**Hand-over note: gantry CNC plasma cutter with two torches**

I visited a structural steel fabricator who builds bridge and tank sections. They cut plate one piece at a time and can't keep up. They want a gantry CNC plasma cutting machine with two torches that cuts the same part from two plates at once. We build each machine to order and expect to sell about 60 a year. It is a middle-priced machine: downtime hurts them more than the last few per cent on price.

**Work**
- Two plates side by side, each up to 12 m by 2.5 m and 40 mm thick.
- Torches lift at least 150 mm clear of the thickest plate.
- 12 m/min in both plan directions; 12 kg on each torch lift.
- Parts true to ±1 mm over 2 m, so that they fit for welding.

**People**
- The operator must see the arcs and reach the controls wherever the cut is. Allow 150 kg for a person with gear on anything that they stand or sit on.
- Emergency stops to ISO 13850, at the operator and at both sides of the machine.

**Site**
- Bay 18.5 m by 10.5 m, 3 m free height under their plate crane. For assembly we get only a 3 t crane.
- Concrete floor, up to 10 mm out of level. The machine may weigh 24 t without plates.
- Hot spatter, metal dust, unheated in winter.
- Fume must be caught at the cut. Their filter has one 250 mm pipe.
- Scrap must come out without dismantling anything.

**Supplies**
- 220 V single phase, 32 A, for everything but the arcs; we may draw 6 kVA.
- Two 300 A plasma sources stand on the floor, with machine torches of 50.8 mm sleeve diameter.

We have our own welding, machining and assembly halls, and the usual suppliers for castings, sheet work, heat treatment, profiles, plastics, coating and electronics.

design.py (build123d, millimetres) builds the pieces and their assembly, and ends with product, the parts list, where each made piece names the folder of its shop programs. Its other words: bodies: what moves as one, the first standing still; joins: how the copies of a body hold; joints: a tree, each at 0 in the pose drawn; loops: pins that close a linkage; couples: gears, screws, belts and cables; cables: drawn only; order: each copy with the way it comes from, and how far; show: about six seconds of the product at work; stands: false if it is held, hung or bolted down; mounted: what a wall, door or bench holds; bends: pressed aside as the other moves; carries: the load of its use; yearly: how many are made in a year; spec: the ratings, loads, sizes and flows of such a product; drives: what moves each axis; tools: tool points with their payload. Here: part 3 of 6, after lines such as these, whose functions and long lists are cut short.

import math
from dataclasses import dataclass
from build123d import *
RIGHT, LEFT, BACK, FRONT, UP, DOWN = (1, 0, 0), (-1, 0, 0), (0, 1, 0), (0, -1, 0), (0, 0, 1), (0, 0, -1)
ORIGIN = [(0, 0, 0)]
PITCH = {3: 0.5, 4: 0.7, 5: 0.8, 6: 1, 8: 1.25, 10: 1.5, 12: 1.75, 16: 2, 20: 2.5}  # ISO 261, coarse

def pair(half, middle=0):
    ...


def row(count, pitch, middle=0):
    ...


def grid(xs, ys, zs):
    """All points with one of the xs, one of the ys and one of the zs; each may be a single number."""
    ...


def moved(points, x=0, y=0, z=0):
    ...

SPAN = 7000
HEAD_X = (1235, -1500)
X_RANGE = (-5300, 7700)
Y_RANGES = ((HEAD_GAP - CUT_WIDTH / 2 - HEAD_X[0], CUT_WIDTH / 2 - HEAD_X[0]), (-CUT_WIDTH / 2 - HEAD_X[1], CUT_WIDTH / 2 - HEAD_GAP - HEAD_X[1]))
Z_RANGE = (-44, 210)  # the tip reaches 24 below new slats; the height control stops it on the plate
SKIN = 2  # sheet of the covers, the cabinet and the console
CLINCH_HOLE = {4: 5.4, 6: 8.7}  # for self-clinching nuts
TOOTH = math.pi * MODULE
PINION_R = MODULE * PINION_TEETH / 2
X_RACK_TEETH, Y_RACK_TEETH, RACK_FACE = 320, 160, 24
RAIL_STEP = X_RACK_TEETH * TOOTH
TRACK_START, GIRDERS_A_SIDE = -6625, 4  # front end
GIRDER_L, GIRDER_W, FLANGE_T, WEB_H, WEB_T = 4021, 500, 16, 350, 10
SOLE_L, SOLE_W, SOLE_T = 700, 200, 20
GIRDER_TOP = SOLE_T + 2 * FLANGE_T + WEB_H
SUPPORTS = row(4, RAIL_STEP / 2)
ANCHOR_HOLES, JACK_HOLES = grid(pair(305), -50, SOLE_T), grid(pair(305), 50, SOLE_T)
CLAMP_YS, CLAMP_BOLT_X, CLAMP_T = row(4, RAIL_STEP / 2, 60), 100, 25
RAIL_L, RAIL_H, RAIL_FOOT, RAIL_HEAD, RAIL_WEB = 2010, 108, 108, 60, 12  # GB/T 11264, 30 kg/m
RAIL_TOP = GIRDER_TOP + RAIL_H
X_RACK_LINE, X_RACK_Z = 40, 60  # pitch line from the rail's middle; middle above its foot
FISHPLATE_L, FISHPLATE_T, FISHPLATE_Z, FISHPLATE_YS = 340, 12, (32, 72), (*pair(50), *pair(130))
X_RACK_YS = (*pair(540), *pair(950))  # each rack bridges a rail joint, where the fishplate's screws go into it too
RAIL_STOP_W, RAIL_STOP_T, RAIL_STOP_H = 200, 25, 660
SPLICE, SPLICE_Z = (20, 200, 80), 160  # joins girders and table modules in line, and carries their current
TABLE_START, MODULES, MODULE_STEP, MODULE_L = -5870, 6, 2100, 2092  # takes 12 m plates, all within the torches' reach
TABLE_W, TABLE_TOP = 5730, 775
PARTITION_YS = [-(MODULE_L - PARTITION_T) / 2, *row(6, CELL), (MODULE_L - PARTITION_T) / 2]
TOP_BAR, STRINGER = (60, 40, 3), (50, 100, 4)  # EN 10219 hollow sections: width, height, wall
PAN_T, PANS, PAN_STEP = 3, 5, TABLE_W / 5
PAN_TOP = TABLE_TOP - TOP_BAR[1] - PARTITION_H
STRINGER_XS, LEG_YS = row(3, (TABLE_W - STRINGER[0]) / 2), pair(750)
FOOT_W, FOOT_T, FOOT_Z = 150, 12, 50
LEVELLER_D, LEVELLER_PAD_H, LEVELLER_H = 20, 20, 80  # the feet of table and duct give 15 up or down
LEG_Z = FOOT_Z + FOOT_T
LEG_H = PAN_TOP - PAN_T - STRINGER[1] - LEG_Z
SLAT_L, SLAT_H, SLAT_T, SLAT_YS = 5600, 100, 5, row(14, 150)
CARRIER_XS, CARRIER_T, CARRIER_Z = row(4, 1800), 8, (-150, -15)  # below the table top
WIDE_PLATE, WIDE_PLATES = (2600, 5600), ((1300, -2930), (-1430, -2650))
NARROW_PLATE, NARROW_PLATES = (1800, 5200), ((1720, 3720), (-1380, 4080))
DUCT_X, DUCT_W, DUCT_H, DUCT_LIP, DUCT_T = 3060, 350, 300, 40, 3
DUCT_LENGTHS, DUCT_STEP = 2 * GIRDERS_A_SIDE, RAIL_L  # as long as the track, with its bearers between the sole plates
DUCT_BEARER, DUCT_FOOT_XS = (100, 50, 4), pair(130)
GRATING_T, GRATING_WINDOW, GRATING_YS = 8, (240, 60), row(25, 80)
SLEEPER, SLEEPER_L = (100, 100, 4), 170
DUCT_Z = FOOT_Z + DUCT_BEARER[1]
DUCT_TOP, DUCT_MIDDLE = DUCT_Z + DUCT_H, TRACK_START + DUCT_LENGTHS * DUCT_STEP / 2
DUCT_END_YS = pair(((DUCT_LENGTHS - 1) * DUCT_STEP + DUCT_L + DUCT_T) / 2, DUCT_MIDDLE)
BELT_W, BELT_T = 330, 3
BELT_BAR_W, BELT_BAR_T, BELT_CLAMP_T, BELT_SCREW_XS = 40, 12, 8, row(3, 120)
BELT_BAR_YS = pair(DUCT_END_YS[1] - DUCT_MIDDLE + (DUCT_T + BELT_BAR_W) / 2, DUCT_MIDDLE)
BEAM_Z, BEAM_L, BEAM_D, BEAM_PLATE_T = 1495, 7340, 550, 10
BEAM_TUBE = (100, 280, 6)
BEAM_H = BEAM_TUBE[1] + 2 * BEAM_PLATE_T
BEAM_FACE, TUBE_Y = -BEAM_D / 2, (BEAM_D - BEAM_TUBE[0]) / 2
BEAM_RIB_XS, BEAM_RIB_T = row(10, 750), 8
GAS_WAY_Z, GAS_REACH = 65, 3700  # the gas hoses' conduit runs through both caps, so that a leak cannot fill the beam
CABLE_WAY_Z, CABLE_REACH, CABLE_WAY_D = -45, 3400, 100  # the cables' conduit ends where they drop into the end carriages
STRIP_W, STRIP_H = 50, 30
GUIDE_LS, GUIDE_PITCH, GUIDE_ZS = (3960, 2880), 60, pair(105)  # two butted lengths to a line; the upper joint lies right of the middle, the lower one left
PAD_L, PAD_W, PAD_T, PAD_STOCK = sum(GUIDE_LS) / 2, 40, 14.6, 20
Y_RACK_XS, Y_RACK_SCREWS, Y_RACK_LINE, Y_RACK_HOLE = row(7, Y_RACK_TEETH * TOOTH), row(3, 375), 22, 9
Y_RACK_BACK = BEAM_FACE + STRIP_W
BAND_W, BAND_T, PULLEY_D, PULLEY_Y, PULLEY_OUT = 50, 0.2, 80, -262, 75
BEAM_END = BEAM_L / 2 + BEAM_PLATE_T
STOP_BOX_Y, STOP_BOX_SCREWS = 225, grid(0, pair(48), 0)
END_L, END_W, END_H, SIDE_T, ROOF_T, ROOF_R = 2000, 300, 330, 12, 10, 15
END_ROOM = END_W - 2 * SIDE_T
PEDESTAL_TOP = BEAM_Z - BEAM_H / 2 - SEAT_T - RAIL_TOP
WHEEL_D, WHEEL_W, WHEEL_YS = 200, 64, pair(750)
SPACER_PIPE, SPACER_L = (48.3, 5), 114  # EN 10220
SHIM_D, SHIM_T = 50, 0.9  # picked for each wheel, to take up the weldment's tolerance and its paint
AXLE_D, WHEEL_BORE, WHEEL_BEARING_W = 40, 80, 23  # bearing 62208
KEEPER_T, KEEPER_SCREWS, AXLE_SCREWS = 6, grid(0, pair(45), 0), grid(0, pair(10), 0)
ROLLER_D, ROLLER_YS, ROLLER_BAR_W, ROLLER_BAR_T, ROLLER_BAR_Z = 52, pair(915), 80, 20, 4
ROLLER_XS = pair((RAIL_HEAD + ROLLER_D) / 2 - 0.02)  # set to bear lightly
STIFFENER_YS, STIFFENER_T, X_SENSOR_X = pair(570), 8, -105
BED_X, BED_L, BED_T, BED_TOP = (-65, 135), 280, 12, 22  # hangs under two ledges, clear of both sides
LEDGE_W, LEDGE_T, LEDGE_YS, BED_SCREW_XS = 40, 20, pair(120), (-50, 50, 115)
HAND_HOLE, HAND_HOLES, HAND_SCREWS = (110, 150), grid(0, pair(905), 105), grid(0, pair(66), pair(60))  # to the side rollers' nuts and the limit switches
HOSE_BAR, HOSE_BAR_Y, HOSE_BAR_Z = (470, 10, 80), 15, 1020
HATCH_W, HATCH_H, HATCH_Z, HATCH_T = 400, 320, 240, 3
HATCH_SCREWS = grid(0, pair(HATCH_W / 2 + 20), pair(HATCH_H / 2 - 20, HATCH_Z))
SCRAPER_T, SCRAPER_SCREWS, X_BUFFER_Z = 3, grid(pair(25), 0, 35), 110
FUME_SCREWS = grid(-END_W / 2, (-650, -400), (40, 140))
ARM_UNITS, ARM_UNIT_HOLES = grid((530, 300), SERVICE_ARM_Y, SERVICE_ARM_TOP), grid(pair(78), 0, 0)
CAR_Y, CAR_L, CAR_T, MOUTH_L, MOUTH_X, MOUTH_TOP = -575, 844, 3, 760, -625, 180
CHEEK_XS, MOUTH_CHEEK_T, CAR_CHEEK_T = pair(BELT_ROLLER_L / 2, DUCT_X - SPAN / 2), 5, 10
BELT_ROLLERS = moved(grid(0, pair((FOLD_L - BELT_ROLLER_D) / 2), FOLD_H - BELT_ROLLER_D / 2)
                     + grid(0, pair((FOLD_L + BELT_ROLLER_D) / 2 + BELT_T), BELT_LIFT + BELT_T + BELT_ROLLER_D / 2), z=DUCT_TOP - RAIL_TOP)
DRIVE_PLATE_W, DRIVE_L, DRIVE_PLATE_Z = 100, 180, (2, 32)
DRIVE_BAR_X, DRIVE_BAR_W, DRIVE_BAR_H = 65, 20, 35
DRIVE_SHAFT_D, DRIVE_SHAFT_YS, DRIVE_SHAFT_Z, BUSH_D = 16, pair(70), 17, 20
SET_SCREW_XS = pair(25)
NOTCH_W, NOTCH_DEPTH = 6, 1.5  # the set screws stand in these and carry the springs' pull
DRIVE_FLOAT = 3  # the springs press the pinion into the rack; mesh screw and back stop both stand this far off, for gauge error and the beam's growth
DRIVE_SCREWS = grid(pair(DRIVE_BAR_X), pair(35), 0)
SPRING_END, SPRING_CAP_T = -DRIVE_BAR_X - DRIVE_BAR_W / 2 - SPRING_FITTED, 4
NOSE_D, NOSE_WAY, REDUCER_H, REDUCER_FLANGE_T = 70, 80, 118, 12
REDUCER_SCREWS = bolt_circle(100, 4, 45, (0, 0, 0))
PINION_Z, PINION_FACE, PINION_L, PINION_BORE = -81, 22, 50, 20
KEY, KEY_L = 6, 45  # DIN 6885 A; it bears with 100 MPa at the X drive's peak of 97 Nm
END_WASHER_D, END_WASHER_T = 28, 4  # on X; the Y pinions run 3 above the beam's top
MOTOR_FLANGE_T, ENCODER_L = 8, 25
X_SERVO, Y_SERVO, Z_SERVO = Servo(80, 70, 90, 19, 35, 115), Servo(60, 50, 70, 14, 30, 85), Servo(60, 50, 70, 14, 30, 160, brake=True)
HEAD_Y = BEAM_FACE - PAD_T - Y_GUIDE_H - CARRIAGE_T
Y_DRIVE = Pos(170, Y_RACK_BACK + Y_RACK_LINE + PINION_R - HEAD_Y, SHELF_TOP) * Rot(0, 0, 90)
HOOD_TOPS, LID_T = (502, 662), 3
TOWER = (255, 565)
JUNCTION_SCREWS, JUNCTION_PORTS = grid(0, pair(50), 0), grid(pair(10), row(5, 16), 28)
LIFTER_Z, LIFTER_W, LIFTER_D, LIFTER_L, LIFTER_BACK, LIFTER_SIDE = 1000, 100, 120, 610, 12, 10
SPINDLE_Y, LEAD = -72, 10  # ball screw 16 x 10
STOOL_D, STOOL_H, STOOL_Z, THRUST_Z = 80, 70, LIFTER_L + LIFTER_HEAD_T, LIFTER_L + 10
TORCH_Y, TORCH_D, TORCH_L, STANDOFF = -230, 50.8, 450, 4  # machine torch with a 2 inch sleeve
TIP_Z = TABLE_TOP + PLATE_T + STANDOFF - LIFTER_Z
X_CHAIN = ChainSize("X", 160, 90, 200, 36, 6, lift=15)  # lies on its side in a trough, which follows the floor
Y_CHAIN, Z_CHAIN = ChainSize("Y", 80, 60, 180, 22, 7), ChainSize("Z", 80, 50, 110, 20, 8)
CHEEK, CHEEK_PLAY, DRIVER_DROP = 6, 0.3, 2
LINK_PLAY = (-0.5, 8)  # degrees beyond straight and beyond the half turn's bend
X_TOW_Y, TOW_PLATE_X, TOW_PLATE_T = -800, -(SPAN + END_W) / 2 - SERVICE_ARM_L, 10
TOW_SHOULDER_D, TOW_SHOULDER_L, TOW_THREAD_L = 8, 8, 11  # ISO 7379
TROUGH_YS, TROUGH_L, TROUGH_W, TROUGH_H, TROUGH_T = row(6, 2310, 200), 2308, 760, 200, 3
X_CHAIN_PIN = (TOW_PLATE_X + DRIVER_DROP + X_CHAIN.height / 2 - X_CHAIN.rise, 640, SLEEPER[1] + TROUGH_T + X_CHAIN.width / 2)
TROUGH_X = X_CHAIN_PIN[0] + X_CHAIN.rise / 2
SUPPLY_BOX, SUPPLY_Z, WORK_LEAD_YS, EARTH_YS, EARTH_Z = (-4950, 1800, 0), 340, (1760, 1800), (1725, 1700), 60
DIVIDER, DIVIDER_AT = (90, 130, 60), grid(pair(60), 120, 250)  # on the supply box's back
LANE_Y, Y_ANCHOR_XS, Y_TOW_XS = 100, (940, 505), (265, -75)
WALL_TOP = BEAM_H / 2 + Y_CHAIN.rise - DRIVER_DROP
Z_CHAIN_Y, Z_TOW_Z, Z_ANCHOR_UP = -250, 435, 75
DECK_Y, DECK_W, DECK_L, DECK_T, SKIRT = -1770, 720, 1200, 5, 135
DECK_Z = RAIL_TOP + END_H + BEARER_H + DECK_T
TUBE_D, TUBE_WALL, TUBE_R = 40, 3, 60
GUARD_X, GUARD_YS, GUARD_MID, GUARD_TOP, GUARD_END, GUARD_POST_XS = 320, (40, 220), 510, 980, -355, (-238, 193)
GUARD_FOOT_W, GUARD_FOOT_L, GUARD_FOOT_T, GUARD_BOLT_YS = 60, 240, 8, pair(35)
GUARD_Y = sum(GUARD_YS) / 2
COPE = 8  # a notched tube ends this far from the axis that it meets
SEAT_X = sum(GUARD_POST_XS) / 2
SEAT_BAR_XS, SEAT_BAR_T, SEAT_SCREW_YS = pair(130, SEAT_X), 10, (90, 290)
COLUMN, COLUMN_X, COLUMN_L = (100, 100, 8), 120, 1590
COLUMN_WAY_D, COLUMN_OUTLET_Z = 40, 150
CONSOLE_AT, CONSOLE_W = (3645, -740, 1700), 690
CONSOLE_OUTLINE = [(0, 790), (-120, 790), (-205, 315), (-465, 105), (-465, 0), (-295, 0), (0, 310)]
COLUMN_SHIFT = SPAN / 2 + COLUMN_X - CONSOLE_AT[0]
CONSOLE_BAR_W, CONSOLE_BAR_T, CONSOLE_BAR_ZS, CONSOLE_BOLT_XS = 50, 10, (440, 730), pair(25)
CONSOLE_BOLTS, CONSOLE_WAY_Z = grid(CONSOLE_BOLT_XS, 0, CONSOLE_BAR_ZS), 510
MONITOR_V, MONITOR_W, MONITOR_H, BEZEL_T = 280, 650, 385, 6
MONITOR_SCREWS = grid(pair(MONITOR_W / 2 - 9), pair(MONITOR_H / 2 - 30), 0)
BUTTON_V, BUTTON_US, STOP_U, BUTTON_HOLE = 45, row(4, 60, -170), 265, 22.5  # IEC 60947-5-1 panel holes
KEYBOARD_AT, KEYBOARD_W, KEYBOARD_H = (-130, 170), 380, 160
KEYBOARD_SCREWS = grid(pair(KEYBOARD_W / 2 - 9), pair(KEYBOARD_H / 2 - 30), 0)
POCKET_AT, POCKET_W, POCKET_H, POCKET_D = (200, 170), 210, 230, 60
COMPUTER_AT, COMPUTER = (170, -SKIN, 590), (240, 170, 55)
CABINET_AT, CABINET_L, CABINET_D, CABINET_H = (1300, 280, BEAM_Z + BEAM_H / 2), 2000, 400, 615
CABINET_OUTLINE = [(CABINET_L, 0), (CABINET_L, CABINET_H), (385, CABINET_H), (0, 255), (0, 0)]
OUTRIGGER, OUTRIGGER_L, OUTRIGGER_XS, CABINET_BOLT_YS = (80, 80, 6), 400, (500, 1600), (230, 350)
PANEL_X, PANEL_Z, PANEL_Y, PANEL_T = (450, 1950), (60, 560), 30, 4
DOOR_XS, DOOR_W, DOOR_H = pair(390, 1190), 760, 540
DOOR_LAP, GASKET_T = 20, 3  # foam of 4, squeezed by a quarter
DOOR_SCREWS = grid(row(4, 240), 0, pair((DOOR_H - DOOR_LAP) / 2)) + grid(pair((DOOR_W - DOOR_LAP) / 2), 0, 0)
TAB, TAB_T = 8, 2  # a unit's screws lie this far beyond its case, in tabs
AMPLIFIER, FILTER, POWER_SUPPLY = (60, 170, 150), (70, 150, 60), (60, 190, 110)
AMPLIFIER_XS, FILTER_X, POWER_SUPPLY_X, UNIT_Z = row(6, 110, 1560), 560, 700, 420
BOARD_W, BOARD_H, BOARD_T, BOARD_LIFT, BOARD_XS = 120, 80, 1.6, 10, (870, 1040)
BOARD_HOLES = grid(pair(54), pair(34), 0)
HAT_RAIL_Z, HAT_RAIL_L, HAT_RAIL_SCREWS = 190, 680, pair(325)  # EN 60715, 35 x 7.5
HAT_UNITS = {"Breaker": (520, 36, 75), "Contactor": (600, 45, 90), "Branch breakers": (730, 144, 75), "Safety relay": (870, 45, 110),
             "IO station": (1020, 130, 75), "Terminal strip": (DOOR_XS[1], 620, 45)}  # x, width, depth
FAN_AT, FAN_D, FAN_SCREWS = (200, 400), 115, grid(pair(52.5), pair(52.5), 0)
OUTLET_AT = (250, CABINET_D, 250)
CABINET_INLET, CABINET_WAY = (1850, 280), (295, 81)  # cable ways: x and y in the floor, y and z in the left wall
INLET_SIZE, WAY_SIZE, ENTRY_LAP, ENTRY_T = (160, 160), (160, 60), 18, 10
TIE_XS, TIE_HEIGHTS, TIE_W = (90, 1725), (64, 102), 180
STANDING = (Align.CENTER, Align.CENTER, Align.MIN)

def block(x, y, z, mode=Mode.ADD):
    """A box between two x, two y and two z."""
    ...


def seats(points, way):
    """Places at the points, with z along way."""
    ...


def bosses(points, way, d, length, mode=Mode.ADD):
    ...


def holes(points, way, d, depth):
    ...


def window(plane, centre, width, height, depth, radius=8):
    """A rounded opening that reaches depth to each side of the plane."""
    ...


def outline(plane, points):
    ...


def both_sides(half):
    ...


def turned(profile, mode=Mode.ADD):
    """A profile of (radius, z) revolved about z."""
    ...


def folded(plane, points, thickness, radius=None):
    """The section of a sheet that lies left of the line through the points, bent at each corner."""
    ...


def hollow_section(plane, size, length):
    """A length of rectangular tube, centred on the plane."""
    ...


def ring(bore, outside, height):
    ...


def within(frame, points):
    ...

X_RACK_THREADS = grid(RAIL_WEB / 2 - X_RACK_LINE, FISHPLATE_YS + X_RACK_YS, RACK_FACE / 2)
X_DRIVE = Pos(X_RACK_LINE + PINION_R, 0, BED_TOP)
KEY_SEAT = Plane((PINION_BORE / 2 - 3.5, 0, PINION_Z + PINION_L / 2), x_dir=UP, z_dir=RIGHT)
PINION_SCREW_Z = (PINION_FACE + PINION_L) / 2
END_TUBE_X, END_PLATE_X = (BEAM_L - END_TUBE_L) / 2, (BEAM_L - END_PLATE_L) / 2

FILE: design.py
def make_guard_post():
    with BuildPart() as post:
        with Locations((0, 0, COPE)):
            add(ring(TUBE_D - 2 * TUBE_WALL, TUBE_D, GUARD_TOP - GUARD_MID - 2 * COPE))
        holes(grid(-TUBE_D, 0, (0, GUARD_TOP - GUARD_MID)), RIGHT, TUBE_D, 2 * TUBE_D)
    return post.part


def make_rail_cap():
    return ring(0, TUBE_D - 2, 3)


def make_guard_foot():
    with BuildPart() as foot:
        with BuildSketch():
            SlotOverall(GUARD_FOOT_L, GUARD_FOOT_W, rotation=90)
        extrude(amount=GUARD_FOOT_T)
        holes(grid(0, GUARD_BOLT_YS, 0), UP, 11, GUARD_FOOT_T)
        holes(moved(grid(0, GUARD_YS, 0), y=-GUARD_Y), UP, 10, GUARD_FOOT_T)  # vent the tubes
    return foot.part


SEAT_SCREWS = grid(SEAT_BAR_XS, SEAT_SCREW_YS, 0)


def make_seat_bar():
    with BuildPart() as bar:
        block(pair(25), (30, 310), (0, SEAT_BAR_T))
        holes(grid(0, SEAT_SCREW_YS, 0), UP, 6.6, SEAT_BAR_T)
    return bar.part


def make_seat():
    with BuildPart() as seat:
        block(pair(185, SEAT_X), (20, 330), (0, 40))
        fillet(seat.edges().filter_by(Axis.Z), 40)
        fillet(seat.edges().group_by(Axis.Z)[-1], 18)
        holes(SEAT_SCREWS, UP, 6, 14)
    return seat.part


def make_column():
    up, half = CONSOLE_AT[2] - DECK_Z, COLUMN[1] / 2
    with BuildPart() as column:
        add(hollow_section(Plane.XY.offset(COLUMN_L / 2), COLUMN, COLUMN_L))
        holes(moved(CONSOLE_BOLTS, y=-half, z=up), BACK, 8, COLUMN[2])
        holes([(0, -half, up + CONSOLE_WAY_Z)], BACK, COLUMN_WAY_D, COLUMN[2])
        holes([(half, 0, COLUMN_OUTLET_Z)], LEFT, COLUMN_WAY_D, COLUMN[2])
    return column.part


def make_column_cap():
    with BuildPart() as cap:
        with BuildSketch():
            RectangleRounded(COLUMN[0] - 4, COLUMN[1] - 4, 2 * COLUMN[2] - 2)
        extrude(amount=3)
    return cap.part


# ---------------------------------------------------------------- Console

def console_face(low, high):
    """The outer face between two corners of the outline: y runs up the slope, z out of the console."""
    return Plane((0, *low), x_dir=RIGHT, z_dir=(0, low[1] - high[1], high[0] - low[0]))


SCREEN_FACE, DESK_FACE = console_face(CONSOLE_OUTLINE[2], CONSOLE_OUTLINE[1]), console_face(CONSOLE_OUTLINE[3], CONSOLE_OUTLINE[2])
COMPUTER_SEAT = Plane(COMPUTER_AT, x_dir=RIGHT, z_dir=FRONT).location


def tab_screws(size, z=0):
    return grid(0, pair(size[1] / 2 + TAB), z)


def make_console_front():
    with BuildPart() as front:
        extrude(folded(Plane.YZ, CONSOLE_OUTLINE[:5], SKIN), CONSOLE_W / 2 - SKIN, both=True)
        window(SCREEN_FACE, (0, MONITOR_V), MONITOR_W - 40, MONITOR_H - 40, SKIN, 3)
        window(DESK_FACE, KEYBOARD_AT, KEYBOARD_W - 40, KEYBOARD_H - 40, SKIN, 3)
        window(DESK_FACE, POCKET_AT, POCKET_W - 10, POCKET_H - 10, SKIN)
        holes(within(SCREEN_FACE.location, moved(MONITOR_SCREWS, y=MONITOR_V)), -SCREEN_FACE.z_dir, CLINCH_HOLE[4], SKIN)
        holes(within(SCREEN_FACE.location, grid([*BUTTON_US, STOP_U], BUTTON_V, 0)), -SCREEN_FACE.z_dir, BUTTON_HOLE, SKIN)
        holes(within(DESK_FACE.location, moved(KEYBOARD_SCREWS, *KEYBOARD_AT)), -DESK_FACE.z_dir, CLINCH_HOLE[4], SKIN)
    return front.part


def make_console_back():
    (lip, _), (_, top) = CONSOLE_OUTLINE[4], CONSOLE_OUTLINE[0]
    with BuildPart() as back:
        extrude(folded(Plane.YZ, [(lip + SKIN, 0), *CONSOLE_OUTLINE[5:], (0, top - SKIN)], SKIN), CONSOLE_W / 2 - SKIN, both=True)
        holes(moved(CONSOLE_BOLTS, x=COLUMN_SHIFT), FRONT, 9, SKIN)
        holes([(COLUMN_SHIFT, 0, CONSOLE_WAY_Z)], FRONT, COLUMN_WAY_D + 16, SKIN)  # clears the column's grommet
        holes(within(COMPUTER_SEAT, tab_screws(COMPUTER)), BACK, CLINCH_HOLE[4], SKIN)
    return back.part


def make_console_bar():
    """Leads the column's bolts to the console's sides."""
    with BuildPart() as bar:
        block(pair(CONSOLE_W / 2 - SKIN), (-CONSOLE_BAR_T, 0), pair(CONSOLE_BAR_W / 2))
        holes(moved(grid(CONSOLE_BOLT_XS, 0, 0), x=COLUMN_SHIFT), FRONT, 9, CONSOLE_BAR_T)
    return bar.part


def make_console_side():
    with BuildPart() as side:
        with BuildSketch(Plane.YZ) as shape:
            Polygon(*CONSOLE_OUTLINE, align=None)
            fillet(shape.vertices(), SKIN)
        extrude(amount=SKIN / 2, both=True)
    return side.part


def make_mouse_pocket():
    corner = 2 * SKIN + 0.5
    with BuildPart() as pocket:
        for plane, across, along in ((Plane.XZ, POCKET_W, POCKET_H), (Plane.YZ, POCKET_H, POCKET_W)):
            section = [(-across / 2, 0), (-across / 2, -POCKET_D), (across / 2, -POCKET_D), (across / 2, 0)]
            extrude(folded(plane, section, SKIN), along / 2 - corner, both=True)
    return pocket.part


def make_button_strip():
    with BuildPart() as strip:
        with BuildSketch():
            RectangleRounded(MONITOR_W, 64, 4)
        extrude(amount=SKIN)
        holes(grid([*BUTTON_US, STOP_U], 0, 0), UP, BUTTON_HOLE, SKIN)
    return strip.part


def make_button(mushroom=False):
    head = [(15, 0), (15, 12), (9, 12), (9, 18), (20, 18), (20, 25), (14, 31), (0, 32)] if mushroom else [(14.5, 0), (14.5, 7), (11, 7), (11, 10), (0, 10)]
    with BuildPart() as button:
        turned([(0, -45), (9, -45), (9, -16), (11, -16), (11, 0), *head])
    return button.part


def panel_unit(width, height, depth, screws):
    """A unit whose bezel lies on a panel and whose case goes through it."""
    with BuildPart() as unit:
        with BuildSketch():
            RectangleRounded(width, height, 8)
        extrude(amount=BEZEL_T)
        block(pair(width / 2 - 23), pair(height / 2 - 23), (-depth, 0))
        holes(screws, UP, 4.5, BEZEL_T)
    return unit.part


GLASS = (MONITOR_W - 60, MONITOR_H - 55, 3)


def make_monitor():
    with BuildPart() as monitor:
        add(panel_unit(MONITOR_W, MONITOR_H, 45, MONITOR_SCREWS))
        block(pair(GLASS[0] / 2 + 1.5), pair(GLASS[1] / 2 + 1.5), (2, BEZEL_T), Mode.SUBTRACT)
    return monitor.part


def make_keyboard():
    with BuildPart() as keyboard:
        add(panel_unit(KEYBOARD_W, KEYBOARD_H, 20, KEYBOARD_SCREWS))
        with BuildSketch(Plane.XY.offset(BEZEL_T)):
            with GridLocations(22, 24, 15, 5):
                Rectangle(18, 19)
        extrude(amount=3)
    return keyboard.part


def make_wall_unit(size):
    """An electrical unit with a tab above and below, and a row of keyed plugs on its front."""
    width, height, depth = size
    with BuildPart() as unit:
        Box(width, height, depth - 10, align=STANDING)
        Box(width, height + 4 * TAB, TAB_T, align=STANDING)
        with GridLocations(0, height / 3, 1, 3):
            Box(width / 2, height / 5, depth, align=STANDING)
        holes(tab_screws(size), UP, 4.5, TAB_T)
    return unit.part


# ---------------------------------------------------------------- Cabinet and services

def on_panel(x, z, out=0):
    return Plane((x, PANEL_Y + out, z), x_dir=LEFT, z_dir=BACK).location


PANEL_UNITS = [*[(x, AMPLIFIER) for x in AMPLIFIER_XS], (FILTER_X, FILTER), (POWER_SUPPLY_X, POWER_SUPPLY)]
PANEL_SCREWS = [p for x, size in PANEL_UNITS for p in within(on_panel(x, UNIT_Z), tab_screws(size))]
STANDOFFS = [p for x in BOARD_XS for p in within(on_panel(x, UNIT_Z), BOARD_HOLES)]
FAN_SEAT = Plane((CABINET_L, *FAN_AT), x_dir=BACK, z_dir=RIGHT).location
OUTLET_SEAT = Plane(OUTLET_AT, x_dir=LEFT, z_dir=BACK).location
FLOOR_ENTRY, WALL_ENTRY = Pos(CABINET_INLET), Plane.YZ.location * Pos(CABINET_WAY)


def entry_screws(size, z=0):
    return grid(row(3, size[0] / 2), pair((size[1] + ENTRY_LAP) / 2), z)


def make_entry_plate(size, cables, *levels):
    """Lies outside a cable way. It is split, so that cables go in with their plugs on, and its rubber inserts grip each one."""
    with BuildPart() as entry:
        with BuildSketch():
            RectangleRounded(size[0] + 2 * ENTRY_LAP, size[1] + 2 * ENTRY_LAP, 8)
        extrude(amount=-ENTRY_T)
        holes(entry_screws(size), DOWN, 4.5, ENTRY_T)
        for name, d in cables.items():
            holes([glands[name] for glands in levels], DOWN, d, ENTRY_T)
    return entry.part


def make_cabinet_front():
    with BuildPart() as front:
        extrude(outline(Plane.XZ, CABINET_OUTLINE), -SKIN)
    return front.part


def make_cabinet_back():
    with BuildPart() as back:
        add(make_cabinet_front())
        for x in DOOR_XS:
            window(Plane.XZ, (x, CABINET_H / 2), DOOR_W - 2 * DOOR_LAP, DOOR_H - 2 * DOOR_LAP, SKIN)
            holes(moved(DOOR_SCREWS, x=x, z=CABINET_H / 2), BACK, CLINCH_HOLE[4], SKIN)
        holes(moved([OUTLET_AT], y=-CABINET_D), BACK, FAN_D, SKIN)
        holes(moved(within(OUTLET_SEAT, FAN_SCREWS), y=-CABINET_D), BACK, CLINCH_HOLE[4], SKIN)
    return back.part


def make_cabinet_roof():
    with BuildPart() as roof:
        extrude(folded(Plane.XZ.offset(-CABINET_D / 2), [*CABINET_OUTLINE[1:4], (0, SKIN)], SKIN), CABINET_D / 2 - SKIN, both=True)
        window(Plane.YZ, CABINET_WAY, *WAY_SIZE, SKIN)
        holes(within(WALL_ENTRY, entry_screws(WAY_SIZE)), RIGHT, CLINCH_HOLE[4], SKIN)
    return roof.part


def make_cabinet_floor():
    with BuildPart() as floor:
        block((0, CABINET_L), (SKIN, CABINET_D - SKIN), (0, SKIN))
        holes(grid(OUTRIGGER_XS, CABINET_BOLT_YS, 0), UP, 6.6, SKIN)
        window(Plane.XY, CABINET_INLET, *INLET_SIZE, SKIN)
        holes(within(FLOOR_ENTRY, entry_screws(INLET_SIZE)), UP, CLINCH_HOLE[4], SKIN)
    return floor.part


def tie_bracket(height):
    """The cables are tied down on its slotted flange before they leave the cabinet."""
    with BuildPart() as bracket:
        extrude(folded(Plane.XZ, [(30, height), (0, height), (0, SKIN)], 3), TIE_W / 2, both=True)
        for y in row(8, 22):
            window(Plane.XY.offset(height), (20, y), 8, 6, 3, 2)
    return bracket.part


def make_low_tie_bracket():
    return tie_bracket(TIE_HEIGHTS[0])


def make_high_tie_bracket():
    return tie_bracket(TIE_HEIGHTS[1])


def make_cabinet_end():
    with BuildPart() as end:
        block((CABINET_L - SKIN, CABINET_L), (SKIN, CABINET_D - SKIN), (SKIN, CABINET_H - SKIN))
        holes(within(FAN_SEAT, ORIGIN), LEFT, FAN_D, SKIN)
        holes(within(FAN_SEAT, FAN_SCREWS), LEFT, CLINCH_HOLE[4], SKIN)
    return end.part


def make_mounting_panel():
    with BuildPart() as panel:
        section = [(SKIN, PANEL_Z[0]), (PANEL_Y, PANEL_Z[0]), (PANEL_Y, PANEL_Z[1]), (SKIN, PANEL_Z[1])]
        extrude(folded(Plane.YZ.offset(PANEL_X[0]), section, PANEL_T), PANEL_X[1] - PANEL_X[0])
        holes(PANEL_SCREWS + [(x + step, PANEL_Y, HAT_RAIL_Z) for x in DOOR_XS for step in HAT_RAIL_SCREWS], FRONT, 4, PANEL_T)
        holes(STANDOFFS, FRONT, 3, PANEL_T)
    return panel.part


def make_cabinet_door():
    with BuildPart() as door:
        with BuildSketch(Plane.XZ):
            RectangleRounded(DOOR_W, DOOR_H, 8)
        extrude(amount=-SKIN)
        holes(DOOR_SCREWS, BACK, 4.5, SKIN)
    return door.part


def make_door_gasket():
    with BuildPart() as gasket:
        with BuildSketch(Plane.XZ):
            RectangleRounded(DOOR_W, DOOR_H, 8)
            RectangleRounded(DOOR_W - 2 * DOOR_LAP, DOOR_H - 2 * DOOR_LAP, 8, mode=Mode.SUBTRACT)
        extrude(amount=GASKET_T)
        holes(DOOR_SCREWS, FRONT, 4.5, GASKET_T)
    return gasket.part


def make_filter_grille(depth):
    """The cabinet's air inlet with its fan, or the shallow outlet."""
    with BuildPart() as fan:
        with BuildSketch():
            RectangleRounded(125, 125, 6)
        extrude(amount=TAB_T)
        bosses([(0, 0, -depth)], UP, FAN_D - 2, depth + 14)
        for d in (96, 72, 48):
            with BuildSketch(Plane.XY.offset(14)):
                Circle(d / 2)
                Circle(d / 2 - 6, mode=Mode.SUBTRACT)
            extrude(amount=-8, mode=Mode.SUBTRACT)
        holes(FAN_SCREWS, UP, 4.5, TAB_T)
    return fan.part


def make_hat_rail():
    with BuildPart() as rail:
        extrude(outline(Plane.YZ, both_sides([(13.5, 0), (13.5, 6.5), (17.5, 6.5), (17.5, 7.5), (12.5, 7.5), (12.5, 1)])), HAT_RAIL_L / 2, both=True)
        holes(grid(HAT_RAIL_SCREWS, 0, 0), UP, 4.5, 1)
    return rail.part


def make_hat_unit(name):
    """A unit that is clipped to the top-hat rail."""
    _, width, depth = HAT_UNITS[name]
    half = [(17.5, 7.5), (17.5, 6.5), (15, 6.5), (15, 3), (42, 3), (42, depth - 18), (23, depth - 18), (23, depth)]
    with BuildPart() as unit:
        extrude(outline(Plane.YZ, both_sides(half)), width / 2, both=True)
    return unit.part


def make_interface_board():
    with BuildPart() as board:
        with BuildSketch():
            Rectangle(BOARD_W, BOARD_H)
        extrude(amount=BOARD_T)
        holes(BOARD_HOLES, UP, 3.2, BOARD_T)
    return board.part


def make_stop_box():
    with BuildPart() as box:
        with BuildSketch():
            RectangleRounded(70, 76, 8)
        extrude(amount=55)
        Box(30, 112, TAB_T, align=STANDING)
        turned([(0, 55), (10, 55), (10, 68), (20, 68), (20, 76), (14, 82), (0, 83)])
        holes(STOP_BOX_SCREWS, UP, 4.5, TAB_T)
    return box.part


def make_sensor_box():
    with BuildPart() as box:
        Box(40, 84, 20, align=STANDING)
        Box(20, 114, TAB_T, align=STANDING)
        bosses(JUNCTION_PORTS, DOWN, 12, 8)
        holes(JUNCTION_SCREWS, UP, 4.5, TAB_T)
    return box.part


def make_arm_unit(height):
    """A case on the service arm, with a recessed front and two round dials; the origin lies between its screws."""
    with BuildPart() as unit:
        block(pair(68), pair(95), (0, height))
        fillet(unit.edges().filter_by(Axis.Z), 6)
        block(pair(90), pair(20), (0, CHEEK))
        block(pair(40), (-95, -80), (30, height - 30), Mode.SUBTRACT)
        bosses(grid(0, -80, (0.35 * height, 0.7 * height)), FRONT, 50, 22)
        holes(ARM_UNIT_HOLES, UP, 6.6, CHEEK)
    return unit.part


DIVIDER_SEATS = [Plane(p, x_dir=LEFT, z_dir=BACK).location for p in DIVIDER_AT]
DIVIDER_SCREWS = [p for seat in DIVIDER_SEATS for p in within(seat, tab_screws(DIVIDER))]


def make_supply_box():
    with BuildPart() as box:
        block(pair(140), pair(120), (0, 380))
        fillet(box.edges().filter_by(Axis.Z), 12)
        block(pair(100), (-135, -120), pair(35, SUPPLY_Z))
        holes(DIVIDER_SCREWS, FRONT, 4, 10)
    return box.part


# ---------------------------------------------------------------- Frames of the sub-assemblies

def on(frames, places):
    """Each of the places, which may be plain points, in each of the frames."""
    return [frame * (place if isinstance(place, Location) else Pos(place)) for frame in frames for place in places]


WORLD, HALF_TURN = Pos(0, 0, 0), Rot(0, 0, 180)
SIDES = [Pos(SPAN / 2, 0, 0), Pos(-SPAN / 2, 0, 0) * HALF_TURN]
GIRDER_YS = [TRACK_START + (2 * k + 1) * RAIL_STEP for k in range(GIRDERS_A_SIDE)]
GIRDERS = [Pos(0, y, 0) * side for side in SIDES for y in GIRDER_YS]
RAILS = on(GIRDERS, grid(0, row(2, RAIL_STEP), GIRDER_TOP))
RAIL_JOINTS = [Pos(0, TRACK_START + k * RAIL_STEP, GIRDER_TOP) * side for side in SIDES for k in range(1, 2 * GIRDERS_A_SIDE)]
X_RACKS = on(RAIL_JOINTS, [(X_RACK_LINE, 0, X_RACK_Z - RACK_FACE / 2)])
CLAMPS = on(on(GIRDERS, grid(0, CLAMP_YS, GIRDER_TOP)), [WORLD, HALF_TURN])
TABLE_MIDDLE = TABLE_START + MODULES * MODULE_STEP / 2
TABLES = on([WORLD], grid(0, row(MODULES, MODULE_STEP, TABLE_MIDDLE), 0))

DUCT_PLACES = on([WORLD], grid(DUCT_X, row(DUCT_LENGTHS, DUCT_STEP, DUCT_MIDDLE), DUCT_Z))
ENDS = on(SIDES, [(0, 0, RAIL_TOP)])
AXLES = on(ENDS, grid(0, WHEEL_YS, WHEEL_D / 2))
WHEELS = on(AXLES, seats(ORIGIN, RIGHT))
ROLLERS = on(ENDS[:1], grid(ROLLER_XS, ROLLER_YS, ROLLER_BAR_Z))
NOSES = on(on(ENDS, [WORLD, HALF_TURN]), [(0, -END_L / 2, 0)])
CAR = ENDS[0] * Pos(0, CAR_Y, 0)
BELT_AXLES = on([CAR], seats(moved(BELT_ROLLERS, x=CHEEK_XS[0]), RIGHT))
BLOWER = Pos((END_W - SPAN) / 2, sum(p[1] for p in FUME_SCREWS) / 4, RAIL_TOP + sum(p[2] for p in FUME_SCREWS) / 4)
BEAM = Pos(0, 0, BEAM_Z)
BEAM_HALVES = [BEAM, BEAM * Rot(0, 180, 0)]
PADS = on([BEAM], grid(pair(PAD_L / 2), BEAM_FACE, GUIDE_ZS))
GUIDES = [on([BEAM], [(x, BEAM_FACE - PAD_T, z) for x, z in zip(pair(side * (PAD_L - length / 2)), GUIDE_ZS)]) for side, length in zip((-1, 1), GUIDE_LS)]
Y_RACKS = on(on([BEAM], grid(Y_RACK_XS, Y_RACK_BACK + Y_RACK_LINE, BEAM_H / 2)), [Rot(0, 0, 90)])
PULLEYS = on([BEAM], grid(pair(-BEAM_END - PULLEY_OUT), PULLEY_Y, 0))
STOP_BOXES = on(BEAM_HALVES, [Plane((BEAM_END, STOP_BOX_Y, 0), x_dir=BACK, z_dir=RIGHT).location])
HEADS = on([WORLD], grid(HEAD_X, HEAD_Y, BEAM_Z))
LIDS = [head * Pos(0, 0, top + LID_T) for head, top in zip(HEADS, HOOD_TOPS)]
TOWER_FOOT = HEADS[0] * Pos(*TOWER, WALL_TOP)
LIFTERS = on([WORLD], grid(HEAD_X, HEAD_Y, LIFTER_Z))
SPINDLES = on(LIFTERS, [(0, SPINDLE_Y, 0)])
TIPS = on(LIFTERS, [(0, TORCH_Y, TIP_Z)])
DRIVES = on(ENDS, [X_DRIVE]) + on(HEADS, [Y_DRIVE])
REDUCERS = on(DRIVES, [(0, 0, DRIVE_PLATE_Z[1])])
SPRINGS = on(DRIVES, seats(grid(SPRING_END, DRIVE_SHAFT_YS, DRIVE_SHAFT_Z), RIGHT))
X_MOTORS, Y_MOTORS = on(REDUCERS[:2], [Pos(0, 0, REDUCER_H) * Rot(0, 0, 45)]), on(REDUCERS[2:], [Pos(0, 0, REDUCER_H) * Rot(0, 0, -45)])
Z_MOTORS = on(SPINDLES, [(0, 0, STOOL_Z + STOOL_H)])
DECK, CONSOLE, CABINET = Pos(SPAN / 2, DECK_Y, DECK_Z), Pos(CONSOLE_AT), Pos(CABINET_AT)
COLUMN_FOOT = Pos(SPAN / 2 + COLUMN_X, CONSOLE_AT[1] + COLUMN[1] / 2, DECK_Z)
SCREEN, DESK = CONSOLE * SCREEN_FACE.location, CONSOLE * DESK_FACE.location
GAS_CONSOLE, ISOLATOR = on(ENDS[:1], ARM_UNITS)


def in_mesh(drive, rack):
    """The drive's frame, turned so that a tooth of its pinion stands in a gap of the rack."""
    gap = ((drive.inverse() * rack).position.Y + TOOTH / 2) % TOOTH - TOOTH / 2
    return drive * Rot(0, 0, -math.degrees(gap / PINION_R))


PINIONS = [in_mesh(drive, rack) for drive, rack in zip(DRIVES, (X_RACKS[0], X_RACKS[-1], Y_RACKS[0], Y_RACKS[0]))]


class Chain:
    """An energy chain: a run from its anchor, a half turn that rolls at half the axis's speed, and a run back to its driver."""

    def __init__(self, axis, size, start, runs, body, way, travel, before=0):
        self.axis, self.size, self.start, self.laid, self.fixed_body, self.before = axis, size, start, runs[0], body, before
        self.pinned = size is not X_CHAIN
        self.links_a_mm = start.x_dir.dot(Vector(way)) / (2 * size.pitch)
        ends = [self.laid + self.links_a_mm * value for value in travel]
        self.hinges = range(math.floor(min(ends)), math.ceil(max(ends)) + size.turn)
        self.links, place = [], start.location
        for k in range(sum(runs) + size.turn - 1):
            self.links.append(place * Rot(0, -self.bend(k), 0))
            place = self.links[-1] * Pos(size.pitch, 0, 0)
        self.anchor, self.driver = start.location, place
        inside = size.width / 2 - 2 * CHEEK - CHEEK_PLAY
        self.pins, self.driver_pins = (on(frames, seats([(0, -inside, 0)], FRONT) + seats([(0, inside, 0)], BACK)) for frames in (self.links, [self.driver] * self.pinned))
        self.anchor_screws = on([self.anchor], size.screws(-1, CHEEK - size.height / 2))
        self.driver_screws = on([self.driver], seats(size.screws(1, size.height / 2 + DRIVER_DROP - (TOW_SHOULDER_L if size.lift else CHEEK), size.lift), DOWN))

    def bend(self, pin, value=0):
        """The angle at a pin when the axis stands at that value."""
        first = self.laid + self.links_a_mm * value
        return 180 / self.size.turn * max(0, min(pin + 1, first + self.size.turn) - max(pin, first))

    def body(self, link):
        return self.fixed_body if link < self.hinges[0] else f"{self.axis} chain {min(link, self.hinges[-1])}"

    def copies(self, link):
        k = self.before + link
        return [f"{self.size.name} chain link-{k + 1}", f"{self.size.name} chain pin-{2 * k + 1}", f"{self.size.name} chain pin-{2 * k + 2}"]

    def joints(self):
        return [{"name": self.body(k), "type": "hinge", "on": self.body(k - 1), "moves": self.body(k), "at": self.links[k].position, "axis": -self.start.y_dir,
                 "range": [LINK_PLAY[0] * (k > self.hinges[0]) - self.bend(k), LINK_PLAY[1] + 180 / self.size.turn - self.bend(k)], "limp": True} for k in self.hinges]

    def loop(self, towing):
        return {"between": [self.body(len(self.links)), towing], "at": self.driver.position, "axis": -self.start.y_dir}

    def rolled(self, old, new):
        """The hinges' angles after rolling on by a link at most. The half turn swells and shrinks as it rolls, so two of its hinges give if the end is pinned."""
        first = math.floor(self.laid + self.links_a_mm * (old + new) / 2)
        giving = (first + 1, first + self.size.turn - 1) if self.pinned else ()
        return {self.body(k): self.bend(k, new) - self.bend(k) for k in self.hinges if k not in giving}


X_CHAINS = [Chain("X", X_CHAIN, Plane(X_CHAIN_PIN, x_dir=FRONT, z_dir=RIGHT), (27, 18), "frame", BACK, X_RANGE)]
Y_CHAINS, Z_CHAINS = [], []
for n, (way, y_runs, z_runs) in enumerate(((RIGHT, (24, 17), (3, 11)), (LEFT, (43, 17), (1, 11)))):
    y_start = Plane((Y_ANCHOR_XS[n], LANE_Y, BEAM_Z + (BEAM_H + Y_CHAIN.height) / 2), x_dir=way, z_dir=UP)
    z_start = Plane((LIDS[n] * Pos(0, Z_CHAIN_Y + Z_CHAIN.rise, Z_ANCHOR_UP)).position, x_dir=UP, z_dir=FRONT)
    Y_CHAINS.append(Chain(f"Y{n + 1}", Y_CHAIN, y_start, y_runs, "gantry", RIGHT, Y_RANGES[n], sum(len(c.links) for c in Y_CHAINS)))
    Z_CHAINS.append(Chain(f"Z{n + 1}", Z_CHAIN, z_start, z_runs, f"carriage {n + 1}", UP, Z_RANGE, sum(len(c.links) for c in Z_CHAINS)))
CHAINS = X_CHAINS + Y_CHAINS + Z_CHAINS

# ---------------------------------------------------------------- List of pieces: what each is, and where its copies stand

PIECES, PLACES = {}, {}
S235, S355, DC01, ALUMINIUM = "mild steel S235", "structural steel S355", "steel DC01", "aluminium 6061-T6"
YELLOW, SLATE, NAVY, GREY, CHARCOAL = "#f2d630 paint", "#4d5d7a paint", "#34455f paint", "#76807f paint", "#4b4f57 paint"


def made(name, material, finish, places):
    PIECES[name], PLACES[name] = {"folder": name.lower().replace(" ", "_"), "material": material, "finish": finish}, places


def bought(name, what, material, finish, places, **more):
    PIECES[name], PLACES[name] = {"bought": what, "material": material, "finish": finish, **more}, places


def standard(name, size, places):
    PIECES[name], PLACES[name] = {"bought": size}, places


def threads(points, way, d, length, male=False, pitch=None):
    return [{"male": male, "d": d, "pitch": pitch or PITCH[d], "from": p, "to": Vector(p) + Vector(way) * length} for p in points]


def standoff_threads(d, length, stud):
    return threads(ORIGIN, DOWN, d, stud, True) + threads([(0, 0, length)], DOWN, d, stud + 1)


def flanks(half_width, ys, zs, middle=0):
    """Seats that face outward on the left and the right."""
    return seats(grid(middle - half_width, ys, zs), LEFT) + seats(grid(middle + half_width, ys, zs), RIGHT)


# Track
made("Sole plate", S235, NAVY, on(GIRDERS, grid(0, SUPPORTS, 0)))
made("Bottom flange", S235, NAVY, on(GIRDERS, [(0, 0, SOLE_T)]))
made("Girder web", S235, NAVY, on(GIRDERS, [(0, 0, SOLE_T + FLANGE_T)]))
made("Girder rib", S235, NAVY, on(on(GIRDERS, grid(0, SUPPORTS, SOLE_T + FLANGE_T)), [WORLD, HALF_TURN]))
made("Top flange", S235, NAVY, on(GIRDERS, [(0, 0, GIRDER_TOP - FLANGE_T)]))
made("Rail stop", S235, NAVY, on([WORLD], grid(pair(-SPAN / 2), (GIRDER_YS[0] - (GIRDER_L + RAIL_STOP_T) / 2, GIRDER_YS[-1] + (GIRDER_L + RAIL_STOP_T) / 2), SOLE_T)))
made("X limit dog", S235, NAVY, on([WORLD], grid(pair(-SPAN / 2 - X_SENSOR_X), (X_RANGE[0] - END_L / 2, X_RANGE[1] + END_L / 2), GIRDER_TOP)))
bought("Floor anchor", "bonded anchor M16 with nut and filling washer", "steel", "zinc steel", on(PLACES["Sole plate"], ANCHOR_HOLES))
standard("Jack screw", "ISO4017 M16x50", on(PLACES["Sole plate"], moved(JACK_HOLES, z=50 - SOLE_T)))
standard("Jack nut", "ISO4035 M16", on(PLACES["Sole plate"], JACK_HOLES))
bought("Rail", "crane rail 30 kg/m, U71Mn, head, web and ends machined in one setting", "steel", "steel", RAILS)
RACK_SET = "rack and pinion set, module 2, 20 teeth, hardened and ground"
bought("X rack", RACK_SET, "steel", "blackened steel", X_RACKS, threads=threads(X_RACK_THREADS, RIGHT, 8, 22))
standard("X rack screw", "ISO4762 M8x30", on(RAIL_JOINTS, seats(grid(-RAIL_WEB / 2, X_RACK_YS, X_RACK_Z), LEFT)))
made("Fishplate", S235, "blackened steel", on(RAIL_JOINTS, [(-RAIL_WEB / 2, 0, 0)]))
standard("Fishplate screw", "ISO4762 M8x40", on(PLACES["Fishplate"], seats(grid(-FISHPLATE_T, FISHPLATE_YS, X_RACK_Z), LEFT)))
bought("Rail clamp", "adjustable rail clamp for M16", "steel", "zinc steel", CLAMPS)
standard("Clamp bolt", "ISO4017 M16x45", on(CLAMPS, [(CLAMP_BOLT_X, 0, CLAMP_T)]))

# Table, fume duct and chain trough
made("Table foot", S235, GREY, on(TABLES, grid(STRINGER_XS, LEG_YS, FOOT_Z)))
made("Table leg", S235, GREY, on(TABLES, grid(STRINGER_XS, LEG_YS, LEG_Z + LEG_H / 2)))
made("Stringer", S235, GREY, on(TABLES, grid(STRINGER_XS, 0, LEG_Z + LEG_H + STRINGER[1] / 2)))
made("Floor pan", S235, GREY, on(TABLES, grid(row(PANS, PAN_STEP), 0, PAN_TOP - PAN_T)))
made("Partition", S235, GREY, on(TABLES, grid(0, PARTITION_YS, PAN_TOP)))
made("Top bar", S235, GREY, on(TABLES, grid(pair((TABLE_W - TOP_BAR[0]) / 2), 0, TABLE_TOP - TOP_BAR[1] / 2)))
made("Slat carrier", S235, "blackened steel", on(TABLES, grid(CARRIER_XS, 0, TABLE_TOP)))  # unpainted, as it carries the arc's return
made("Slat", S235, "blackened steel", on(TABLES, grid(0, SLAT_YS, TABLE_TOP - SLAT_H)))
made("Splice bar", S235, GREY, on([WORLD], grid(-(TABLE_W + SPLICE[0]) / 2, row(MODULES - 1, MODULE_STEP, TABLE_MIDDLE), PAN_TOP - PAN_T - (STRINGER[1] + SPLICE[2]) / 2)
                                + grid(pair((WEB_T + SPLICE[0] - SPAN) / 2), [y + RAIL_STEP for y in GIRDER_YS[:-1]], SPLICE_Z)))
bought("Wide work plate", "hot-rolled steel plate 16 mm", "steel", "#b3a5a6 paint", [Pos(x, y, TABLE_TOP) for x, y in WIDE_PLATES], prop=True)
bought("Narrow work plate", "hot-rolled steel plate 16 mm, narrow", "steel", "#b3a5a6 paint", [Pos(x, y, TABLE_TOP) for x, y in NARROW_PLATES], prop=True)
bought("Work stud", "weld-on earthing boss M12 with nut", "steel", "zinc steel", seats(grid(-TABLE_W / 2, WORK_LEAD_YS, PAN_TOP - PAN_T - STRINGER[1] / 2), LEFT))
made("Sleeper", S235, GREY, on([Pos(TROUGH_X, y, SLEEPER[1] / 2) for y in TROUGH_YS], grid(pair((TROUGH_W - SLEEPER_L) / 2), pair(800), 0)))
made("Duct bearer", S235, GREY, on([WORLD], grid(DUCT_X, row(DUCT_LENGTHS + 1, DUCT_STEP, DUCT_MIDDLE), FOOT_Z)))
DUCT_FEET = on(PLACES["Duct bearer"], grid(DUCT_FOOT_XS, 0, 0))
for name, places in (("Table", PLACES["Table foot"]), ("Duct", DUCT_FEET)):
    bought(f"{name} leveller", "levelling foot M20, pad 80, 40 kN", "steel", "zinc steel", on(places, [(0, 0, -FOOT_Z)]),
           threads=threads([(0, 0, LEVELLER_H)], DOWN, LEVELLER_D, LEVELLER_H - LEVELLER_PAD_H, True))
    standard(f"{name} leveller nut", "ISO4035 M20", on(places, seats(ORIGIN, DOWN)))
standard("Bearer nut", "ISO4035 M20", on(DUCT_FEET, [(0, 0, DUCT_BEARER[2])]))
made("Duct half", S235, GREY, on(DUCT_PLACES, [WORLD, HALF_TURN]))
made("Duct grating", S235, GREY, on(DUCT_PLACES, [(0, 0, DUCT_H - GRATING_T)]))
made("Duct end", S235, GREY, [Pos(DUCT_X, DUCT_END_YS[0], DUCT_Z)])
made("Duct outlet", S235, GREY, [Pos(DUCT_X, DUCT_END_YS[1], DUCT_Z)])
made("Belt bar", S235, GREY, on([WORLD], grid(DUCT_X, BELT_BAR_YS, DUCT_TOP - BELT_BAR_T)))
bought("Duct cover", "flame-resistant rubber belting 330 x 3", "rubber", "#70726f plastic", [Pos(DUCT_X, 0, DUCT_TOP)])
made("Belt clamp", S235, GREY, on([WORLD], grid(DUCT_X, BELT_BAR_YS, DUCT_TOP + BELT_T)))
standard("Belt screw", "ISO4762 M8x20", on(PLACES["Belt clamp"], grid(BELT_SCREW_XS, 0, BELT_CLAMP_T)))
made("Trough", S235, GREY, [Pos(TROUGH_X, y, SLEEPER[1]) for y in TROUGH_YS])
made("Anchor plate", S235, GREY, [Pos(X_CHAIN_PIN) * Pos(-X_CHAIN.height / 2, 0, 0)])
bought("Supply box", "floor connection box: mains socket 220 V 32 A, earth bar, signal sockets, gas and torch lead couplings", "steel", "light grey paint", [Pos(SUPPLY_BOX)],
       grams=14000, threads=threads(DIVIDER_SCREWS, FRONT, 4, 10))
bought("Arc divider", "arc voltage divider 50:1, fused, HF-filtered, with isolated 0 to 10 V output", "plastic", "dark grey plastic", on(PLACES["Supply box"], DIVIDER_SEATS), grams=450)
standard("Divider screw", "ISO7380 M4x10", on(PLACES["Arc divider"], tab_screws(DIVIDER, TAB_T)))

# End carriages
made("Outer side", S235, SLATE, on(ENDS, [(END_ROOM / 2, 0, 0)]))
made("Inner side", S235, SLATE, on([WORLD], grid(((SPAN - END_W) / 2, (END_ROOM - SPAN) / 2), 0, RAIL_TOP)))
made("Deck roof", S235, SLATE, ENDS[:1])
made("Carriage roof", S235, SLATE, on(ENDS, [WORLD, HALF_TURN])[1:])
made("Beam seat", S235, SLATE, on(ENDS, [(0, 0, PEDESTAL_TOP)]))
made("Roller bar", S235, SLATE, on(ENDS, grid(0, ROLLER_YS, ROLLER_BAR_Z)))
made("Wheel stiffener", S235, SLATE, on(ENDS, grid(0, STIFFENER_YS, 0)))
made("Service arm", S235, SLATE, ENDS)
made("Tow plate", S235, SLATE, [Pos(TOW_PLATE_X, 0, 0)])
made("Hose bar", S235, SLATE, [Pos(-(SPAN + END_W) / 2, HOSE_BAR_Y, HOSE_BAR_Z)])
made("Bed ledge", S235, SLATE, on(ENDS, grid(0, LEDGE_YS, BED_TOP)))
ROLLER_STUD = dict(threads=threads([(0, 0, 40.5)], DOWN, 20, 21, True, 1.5))
bought("Roller stud", "cam follower KR 52", "steel", "blackened steel", ROLLERS[:2], **ROLLER_STUD)
bought("Eccentric stud", "cam follower KR 52", "steel", "blackened steel", ROLLERS[2:], **ROLLER_STUD)
bought("Side roller", "cam follower KR 52", "steel", "steel", on(ROLLERS, [(0, 0, -24.8)]))
standard("Roller nut", "ISO4035 M20x1.5", on(ROLLERS, [(0, 0, ROLLER_BAR_T)]))
made("Wheel", "alloy steel 42CrMo4", "steel", WHEELS)
for part, grams in (("inner", 180), ("outer", 290)):
    bought(f"Wheel bearing {part}", "sealed ball bearing 62208-2RS", "steel", "steel", on(WHEELS, grid(0, 0, (-WHEEL_BEARING_W, 0))), grams=grams)
bought("Circlip", "circlip DIN 472 80 x 2.5", "spring steel", "blackened steel", on(WHEELS, [(0, 0, WHEEL_BEARING_W + 0.05)]), flexible=True)
made("Axle", "hardened shaft steel", "steel", WHEELS)
made("Axle spacer", S235, "zinc steel", on(WHEELS, grid(0, 0, pair(WHEEL_BEARING_W + SPACER_L / 2, -SPACER_L / 2))))
bought("Axle shim", "shim rings DIN 988 40 x 50", "steel", "steel", on(WHEELS, grid(0, 0, pair(WHEEL_BEARING_W + SPACER_L + SHIM_T / 2, -SHIM_T / 2))))
made("Keeper plate", S235, "zinc steel", on(AXLES, [(END_W / 2, 0, 0)]))
standard("Keeper screw", "ISO4762 M8x20", on(AXLES, seats(moved(KEEPER_SCREWS + AXLE_SCREWS, x=END_W / 2 + KEEPER_T), RIGHT)))
made("Hatch", S235, SLATE, on(ENDS, [(END_W / 2, 0, 0)]))
standard("Hatch screw", "ISO7380 M6x12", on(ENDS, seats(moved(HATCH_SCREWS, x=END_W / 2 + HATCH_T), RIGHT)))
made("Hand cover", S235, SLATE, on(ENDS, moved(HAND_HOLES, x=END_W / 2)))
standard("Hand cover screw", "ISO7380 M6x12", on(PLACES["Hand cover"], seats(moved(HAND_SCREWS, x=HATCH_T), RIGHT)))
made("Scraper", S235, "blackened steel", NOSES)
standard("Scraper screw", "ISO4762 M6x12", on(NOSES, seats(moved(SCRAPER_SCREWS, y=-SCRAPER_T), FRONT)))
bought("X buffer", "rubber buffer 50 x 45, M10", "rubber", "black rubber", on(NOSES, seats([(0, 0, X_BUFFER_Z)], FRONT)), threads=threads(ORIGIN, DOWN, 10, 10, True))
made("Drive bed", S235, "blackened steel", ENDS)
standard("Bed screw", "ISO4762 M10x30", on(ENDS, seats(grid(BED_SCREW_XS, LEDGE_YS, BED_TOP - BED_T), DOWN)))
made("Car shell", S235, GREY, ENDS[:1])
made("Car end", S235, GREY, on(ENDS[:1], grid(0, pair((CAR_L + CAR_T) / 2, CAR_Y), 0)))
made("Car mouth", S235, GREY, [CAR])
made("Mouth cheek", S235, GREY, [CAR * Pos(CHEEK_XS[0] - MOUTH_CHEEK_T, 0, 0)])
made("Car cheek", S235, GREY, [CAR * Pos(CHEEK_XS[1], 0, 0)])
IDLER = "conveyor idler 50 x 340 on sealed bearings, hollow axle"
bought("Belt roller sleeve", IDLER, "steel", "zinc steel", BELT_AXLES, grams=450)
bought("Belt roller", IDLER, "steel", "zinc steel", on(BELT_AXLES, [(0, 0, 2)]), grams=750)
bought("Belt roller bolt", "hexagon bolt DIN 601 M10 x 360", "steel", "zinc steel", on(BELT_AXLES, seats([(0, 0, -MOUTH_CHEEK_T)], DOWN)), threads=threads([(0, 0, -315)], DOWN, 10, 45, True))
bought("Blower", "duct fan 220 V 550 W with nozzle", "steel", GREY, [BLOWER], grams=16000)
standard("Fume screw", "ISO4762 M8x16", on(ENDS[:1], seats(moved(FUME_SCREWS, x=-CAR_T), LEFT)) + seats(moved(FUME_SCREWS, x=END_W + CAR_T - SPAN / 2, z=RAIL_TOP), RIGHT))

# Rack drives: X near, X far, Y1, Y2
made("Drive plate", S235, "blackened steel", DRIVES)
made("Drive bar", S235, "blackened steel", on(DRIVES, grid(pair(DRIVE_BAR_X), 0, 0)))
bought("Drive bush", "sintered bronze bush 16 x 20 x 20", "bronze", "bronze", on(PLACES["Drive bar"], seats(grid(-DRIVE_BAR_W / 2, DRIVE_SHAFT_YS, DRIVE_SHAFT_Z), RIGHT)))
made("Drive shaft", "hardened shaft steel", "steel", on(DRIVES, grid(0, DRIVE_SHAFT_YS, DRIVE_SHAFT_Z)))
standard("Shaft set screw", "ISO4026 M6x8", on(PLACES["Drive shaft"], grid(SET_SCREW_XS, 0, DRIVE_SHAFT_D / 2 - NOTCH_DEPTH + 8)))
made("Spring cap", "free-cutting steel 11SMnPb30", "zinc steel", SPRINGS)
standard("Preload bolt", "ISO4762 M8x30", on(PLACES["Drive shaft"], seats([(SPRING_END - SPRING_CAP_T, 0, 0)], LEFT)))
standard("Mesh screw", "ISO4762 M8x40", on(DRIVES, seats([(-DRIVE_PLATE_W / 2 - DRIVE_FLOAT - 40, 0, DRIVE_SHAFT_Z)], LEFT)))
standard("Mesh lock nut", "ISO4035 M8", on(DRIVES, seats([(-DRIVE_BAR_X - DRIVE_BAR_W / 2, 0, DRIVE_SHAFT_Z)], LEFT)))
standard("Back stop", "ISO4026 M8x20", on(DRIVES, seats([(DRIVE_PLATE_W / 2 + DRIVE_FLOAT + 20, 0, DRIVE_SHAFT_Z)], RIGHT)))
standard("Drive screw", "ISO4762 M8x50", on(DRIVES, moved(DRIVE_SCREWS, z=DRIVE_BAR_H)))
REDUCER = "planetary reducer size 90, 30:1, 3 arcmin, with clamp hub"
bought("Reducer output", REDUCER, "steel", "steel", PINIONS, grams=1100, threads=threads([(0, 0, PINION_Z)], UP, 6, 16))
standard("Reducer screw", "ISO4762 M6x25", on(REDUCERS, moved(REDUCER_SCREWS, z=REDUCER_FLANGE_T)))
bought("Key", f"parallel key DIN 6885 A {KEY} x {KEY} x {KEY_L}", "steel", "steel", on(PINIONS, [KEY_SEAT.location]))
bought("Pinion", RACK_SET, "steel", "steel", on(PINIONS, [(0, 0, PINION_Z)]), threads=threads([(0, 17, PINION_SCREW_Z)], FRONT, 6, 8))
standard("Pinion set screw", "ISO4026 M6x8", on(PINIONS, seats([(0, PINION_BORE / 2 + 8, PINION_Z + PINION_SCREW_Z)], BACK)))
made("End washer", S235, "zinc steel", on(PINIONS[:2], seats([(0, 0, PINION_Z)], DOWN)))
standard("End screw", "ISO4762 M6x16", on(PLACES["End washer"], [(0, 0, END_WASHER_T)]))
made("X drive spring", "spring steel", "blackened steel", SPRINGS[:4])
made("Y drive spring", "spring steel", "blackened steel", SPRINGS[4:])
for axis, servo, places in (("X", X_SERVO, REDUCERS[:2]), ("Y", Y_SERVO, REDUCERS[2:])):
    bought(f"{axis} reducer", REDUCER, "steel", "aluminium", places, grams=3000, threads=threads(within(Rot(0, 0, 45), servo.screws(REDUCER_H)), DOWN, 5, 15))
    bought(f"{axis} sun shaft", REDUCER, "steel", "steel", places, grams=600)
for axis, servo, places, what, grams in (("X", X_SERVO, X_MOTORS, "750 W 2.4 Nm with encoder", 2900), ("Y", Y_SERVO, Y_MOTORS, "400 W 1.3 Nm with encoder", 1300),
                                         ("Z", Z_SERVO, Z_MOTORS, "600 W 1.9 Nm with encoder and 24 V brake", 2300)):
    bought(f"{axis} motor", f"AC servo motor 220 V {what}", "steel", "black paint", places, grams=0.75 * grams)
    bought(f"{axis} rotor", f"AC servo motor 220 V {what}", "steel", "steel", places, grams=0.25 * grams)
    standard(f"{axis} motor screw", "ISO4762 M5x20", on(places, servo.screws(MOTOR_FLANGE_T)))

# Beam
made("Beam tube", S355, YELLOW, on([BEAM], grid(0, pair(TUBE_Y), 0)))
made("Beam end tube", S355, YELLOW, on(BEAM_HALVES, grid(END_TUBE_X, pair(TUBE_Y), 0)))
for name, z in (("Beam floor", -BEAM_H / 2), ("Beam top", BEAM_TUBE[1] / 2)):
    made(name, S355, YELLOW, on([BEAM], [(0, 0, z)]))
    made(f"{name} end", S355, YELLOW, on([BEAM], [(END_PLATE_X, 0, z), Pos(-END_PLATE_X, 0, z + BEAM_PLATE_T) * Rot(0, 180, 0)]))
made("Beam rib", S355, YELLOW, on([BEAM], grid(BEAM_RIB_XS, 0, 0)))
made("Beam cap", S355, YELLOW, on([BEAM], grid((BEAM_L / 2, -BEAM_END), 0, 0)))
made("Gas conduit", S235, YELLOW, on([BEAM], flanks(0, 0, GAS_WAY_Z)))
made("Cable conduit", S235, YELLOW, on([BEAM], flanks(0, 0, CABLE_WAY_Z)))
bought("Conduit bush", "push-in end bush for tube 80 x 3", "PA6", "black plastic", on([BEAM], flanks(GAS_REACH, 0, GAS_WAY_Z) + flanks(CABLE_REACH, 0, CABLE_WAY_Z)))
made("Edge strip", S235, YELLOW, on([BEAM], grid(pair(BEAM_L / 4), BEAM_FACE + STRIP_W / 2, BEAM_H / 2)))
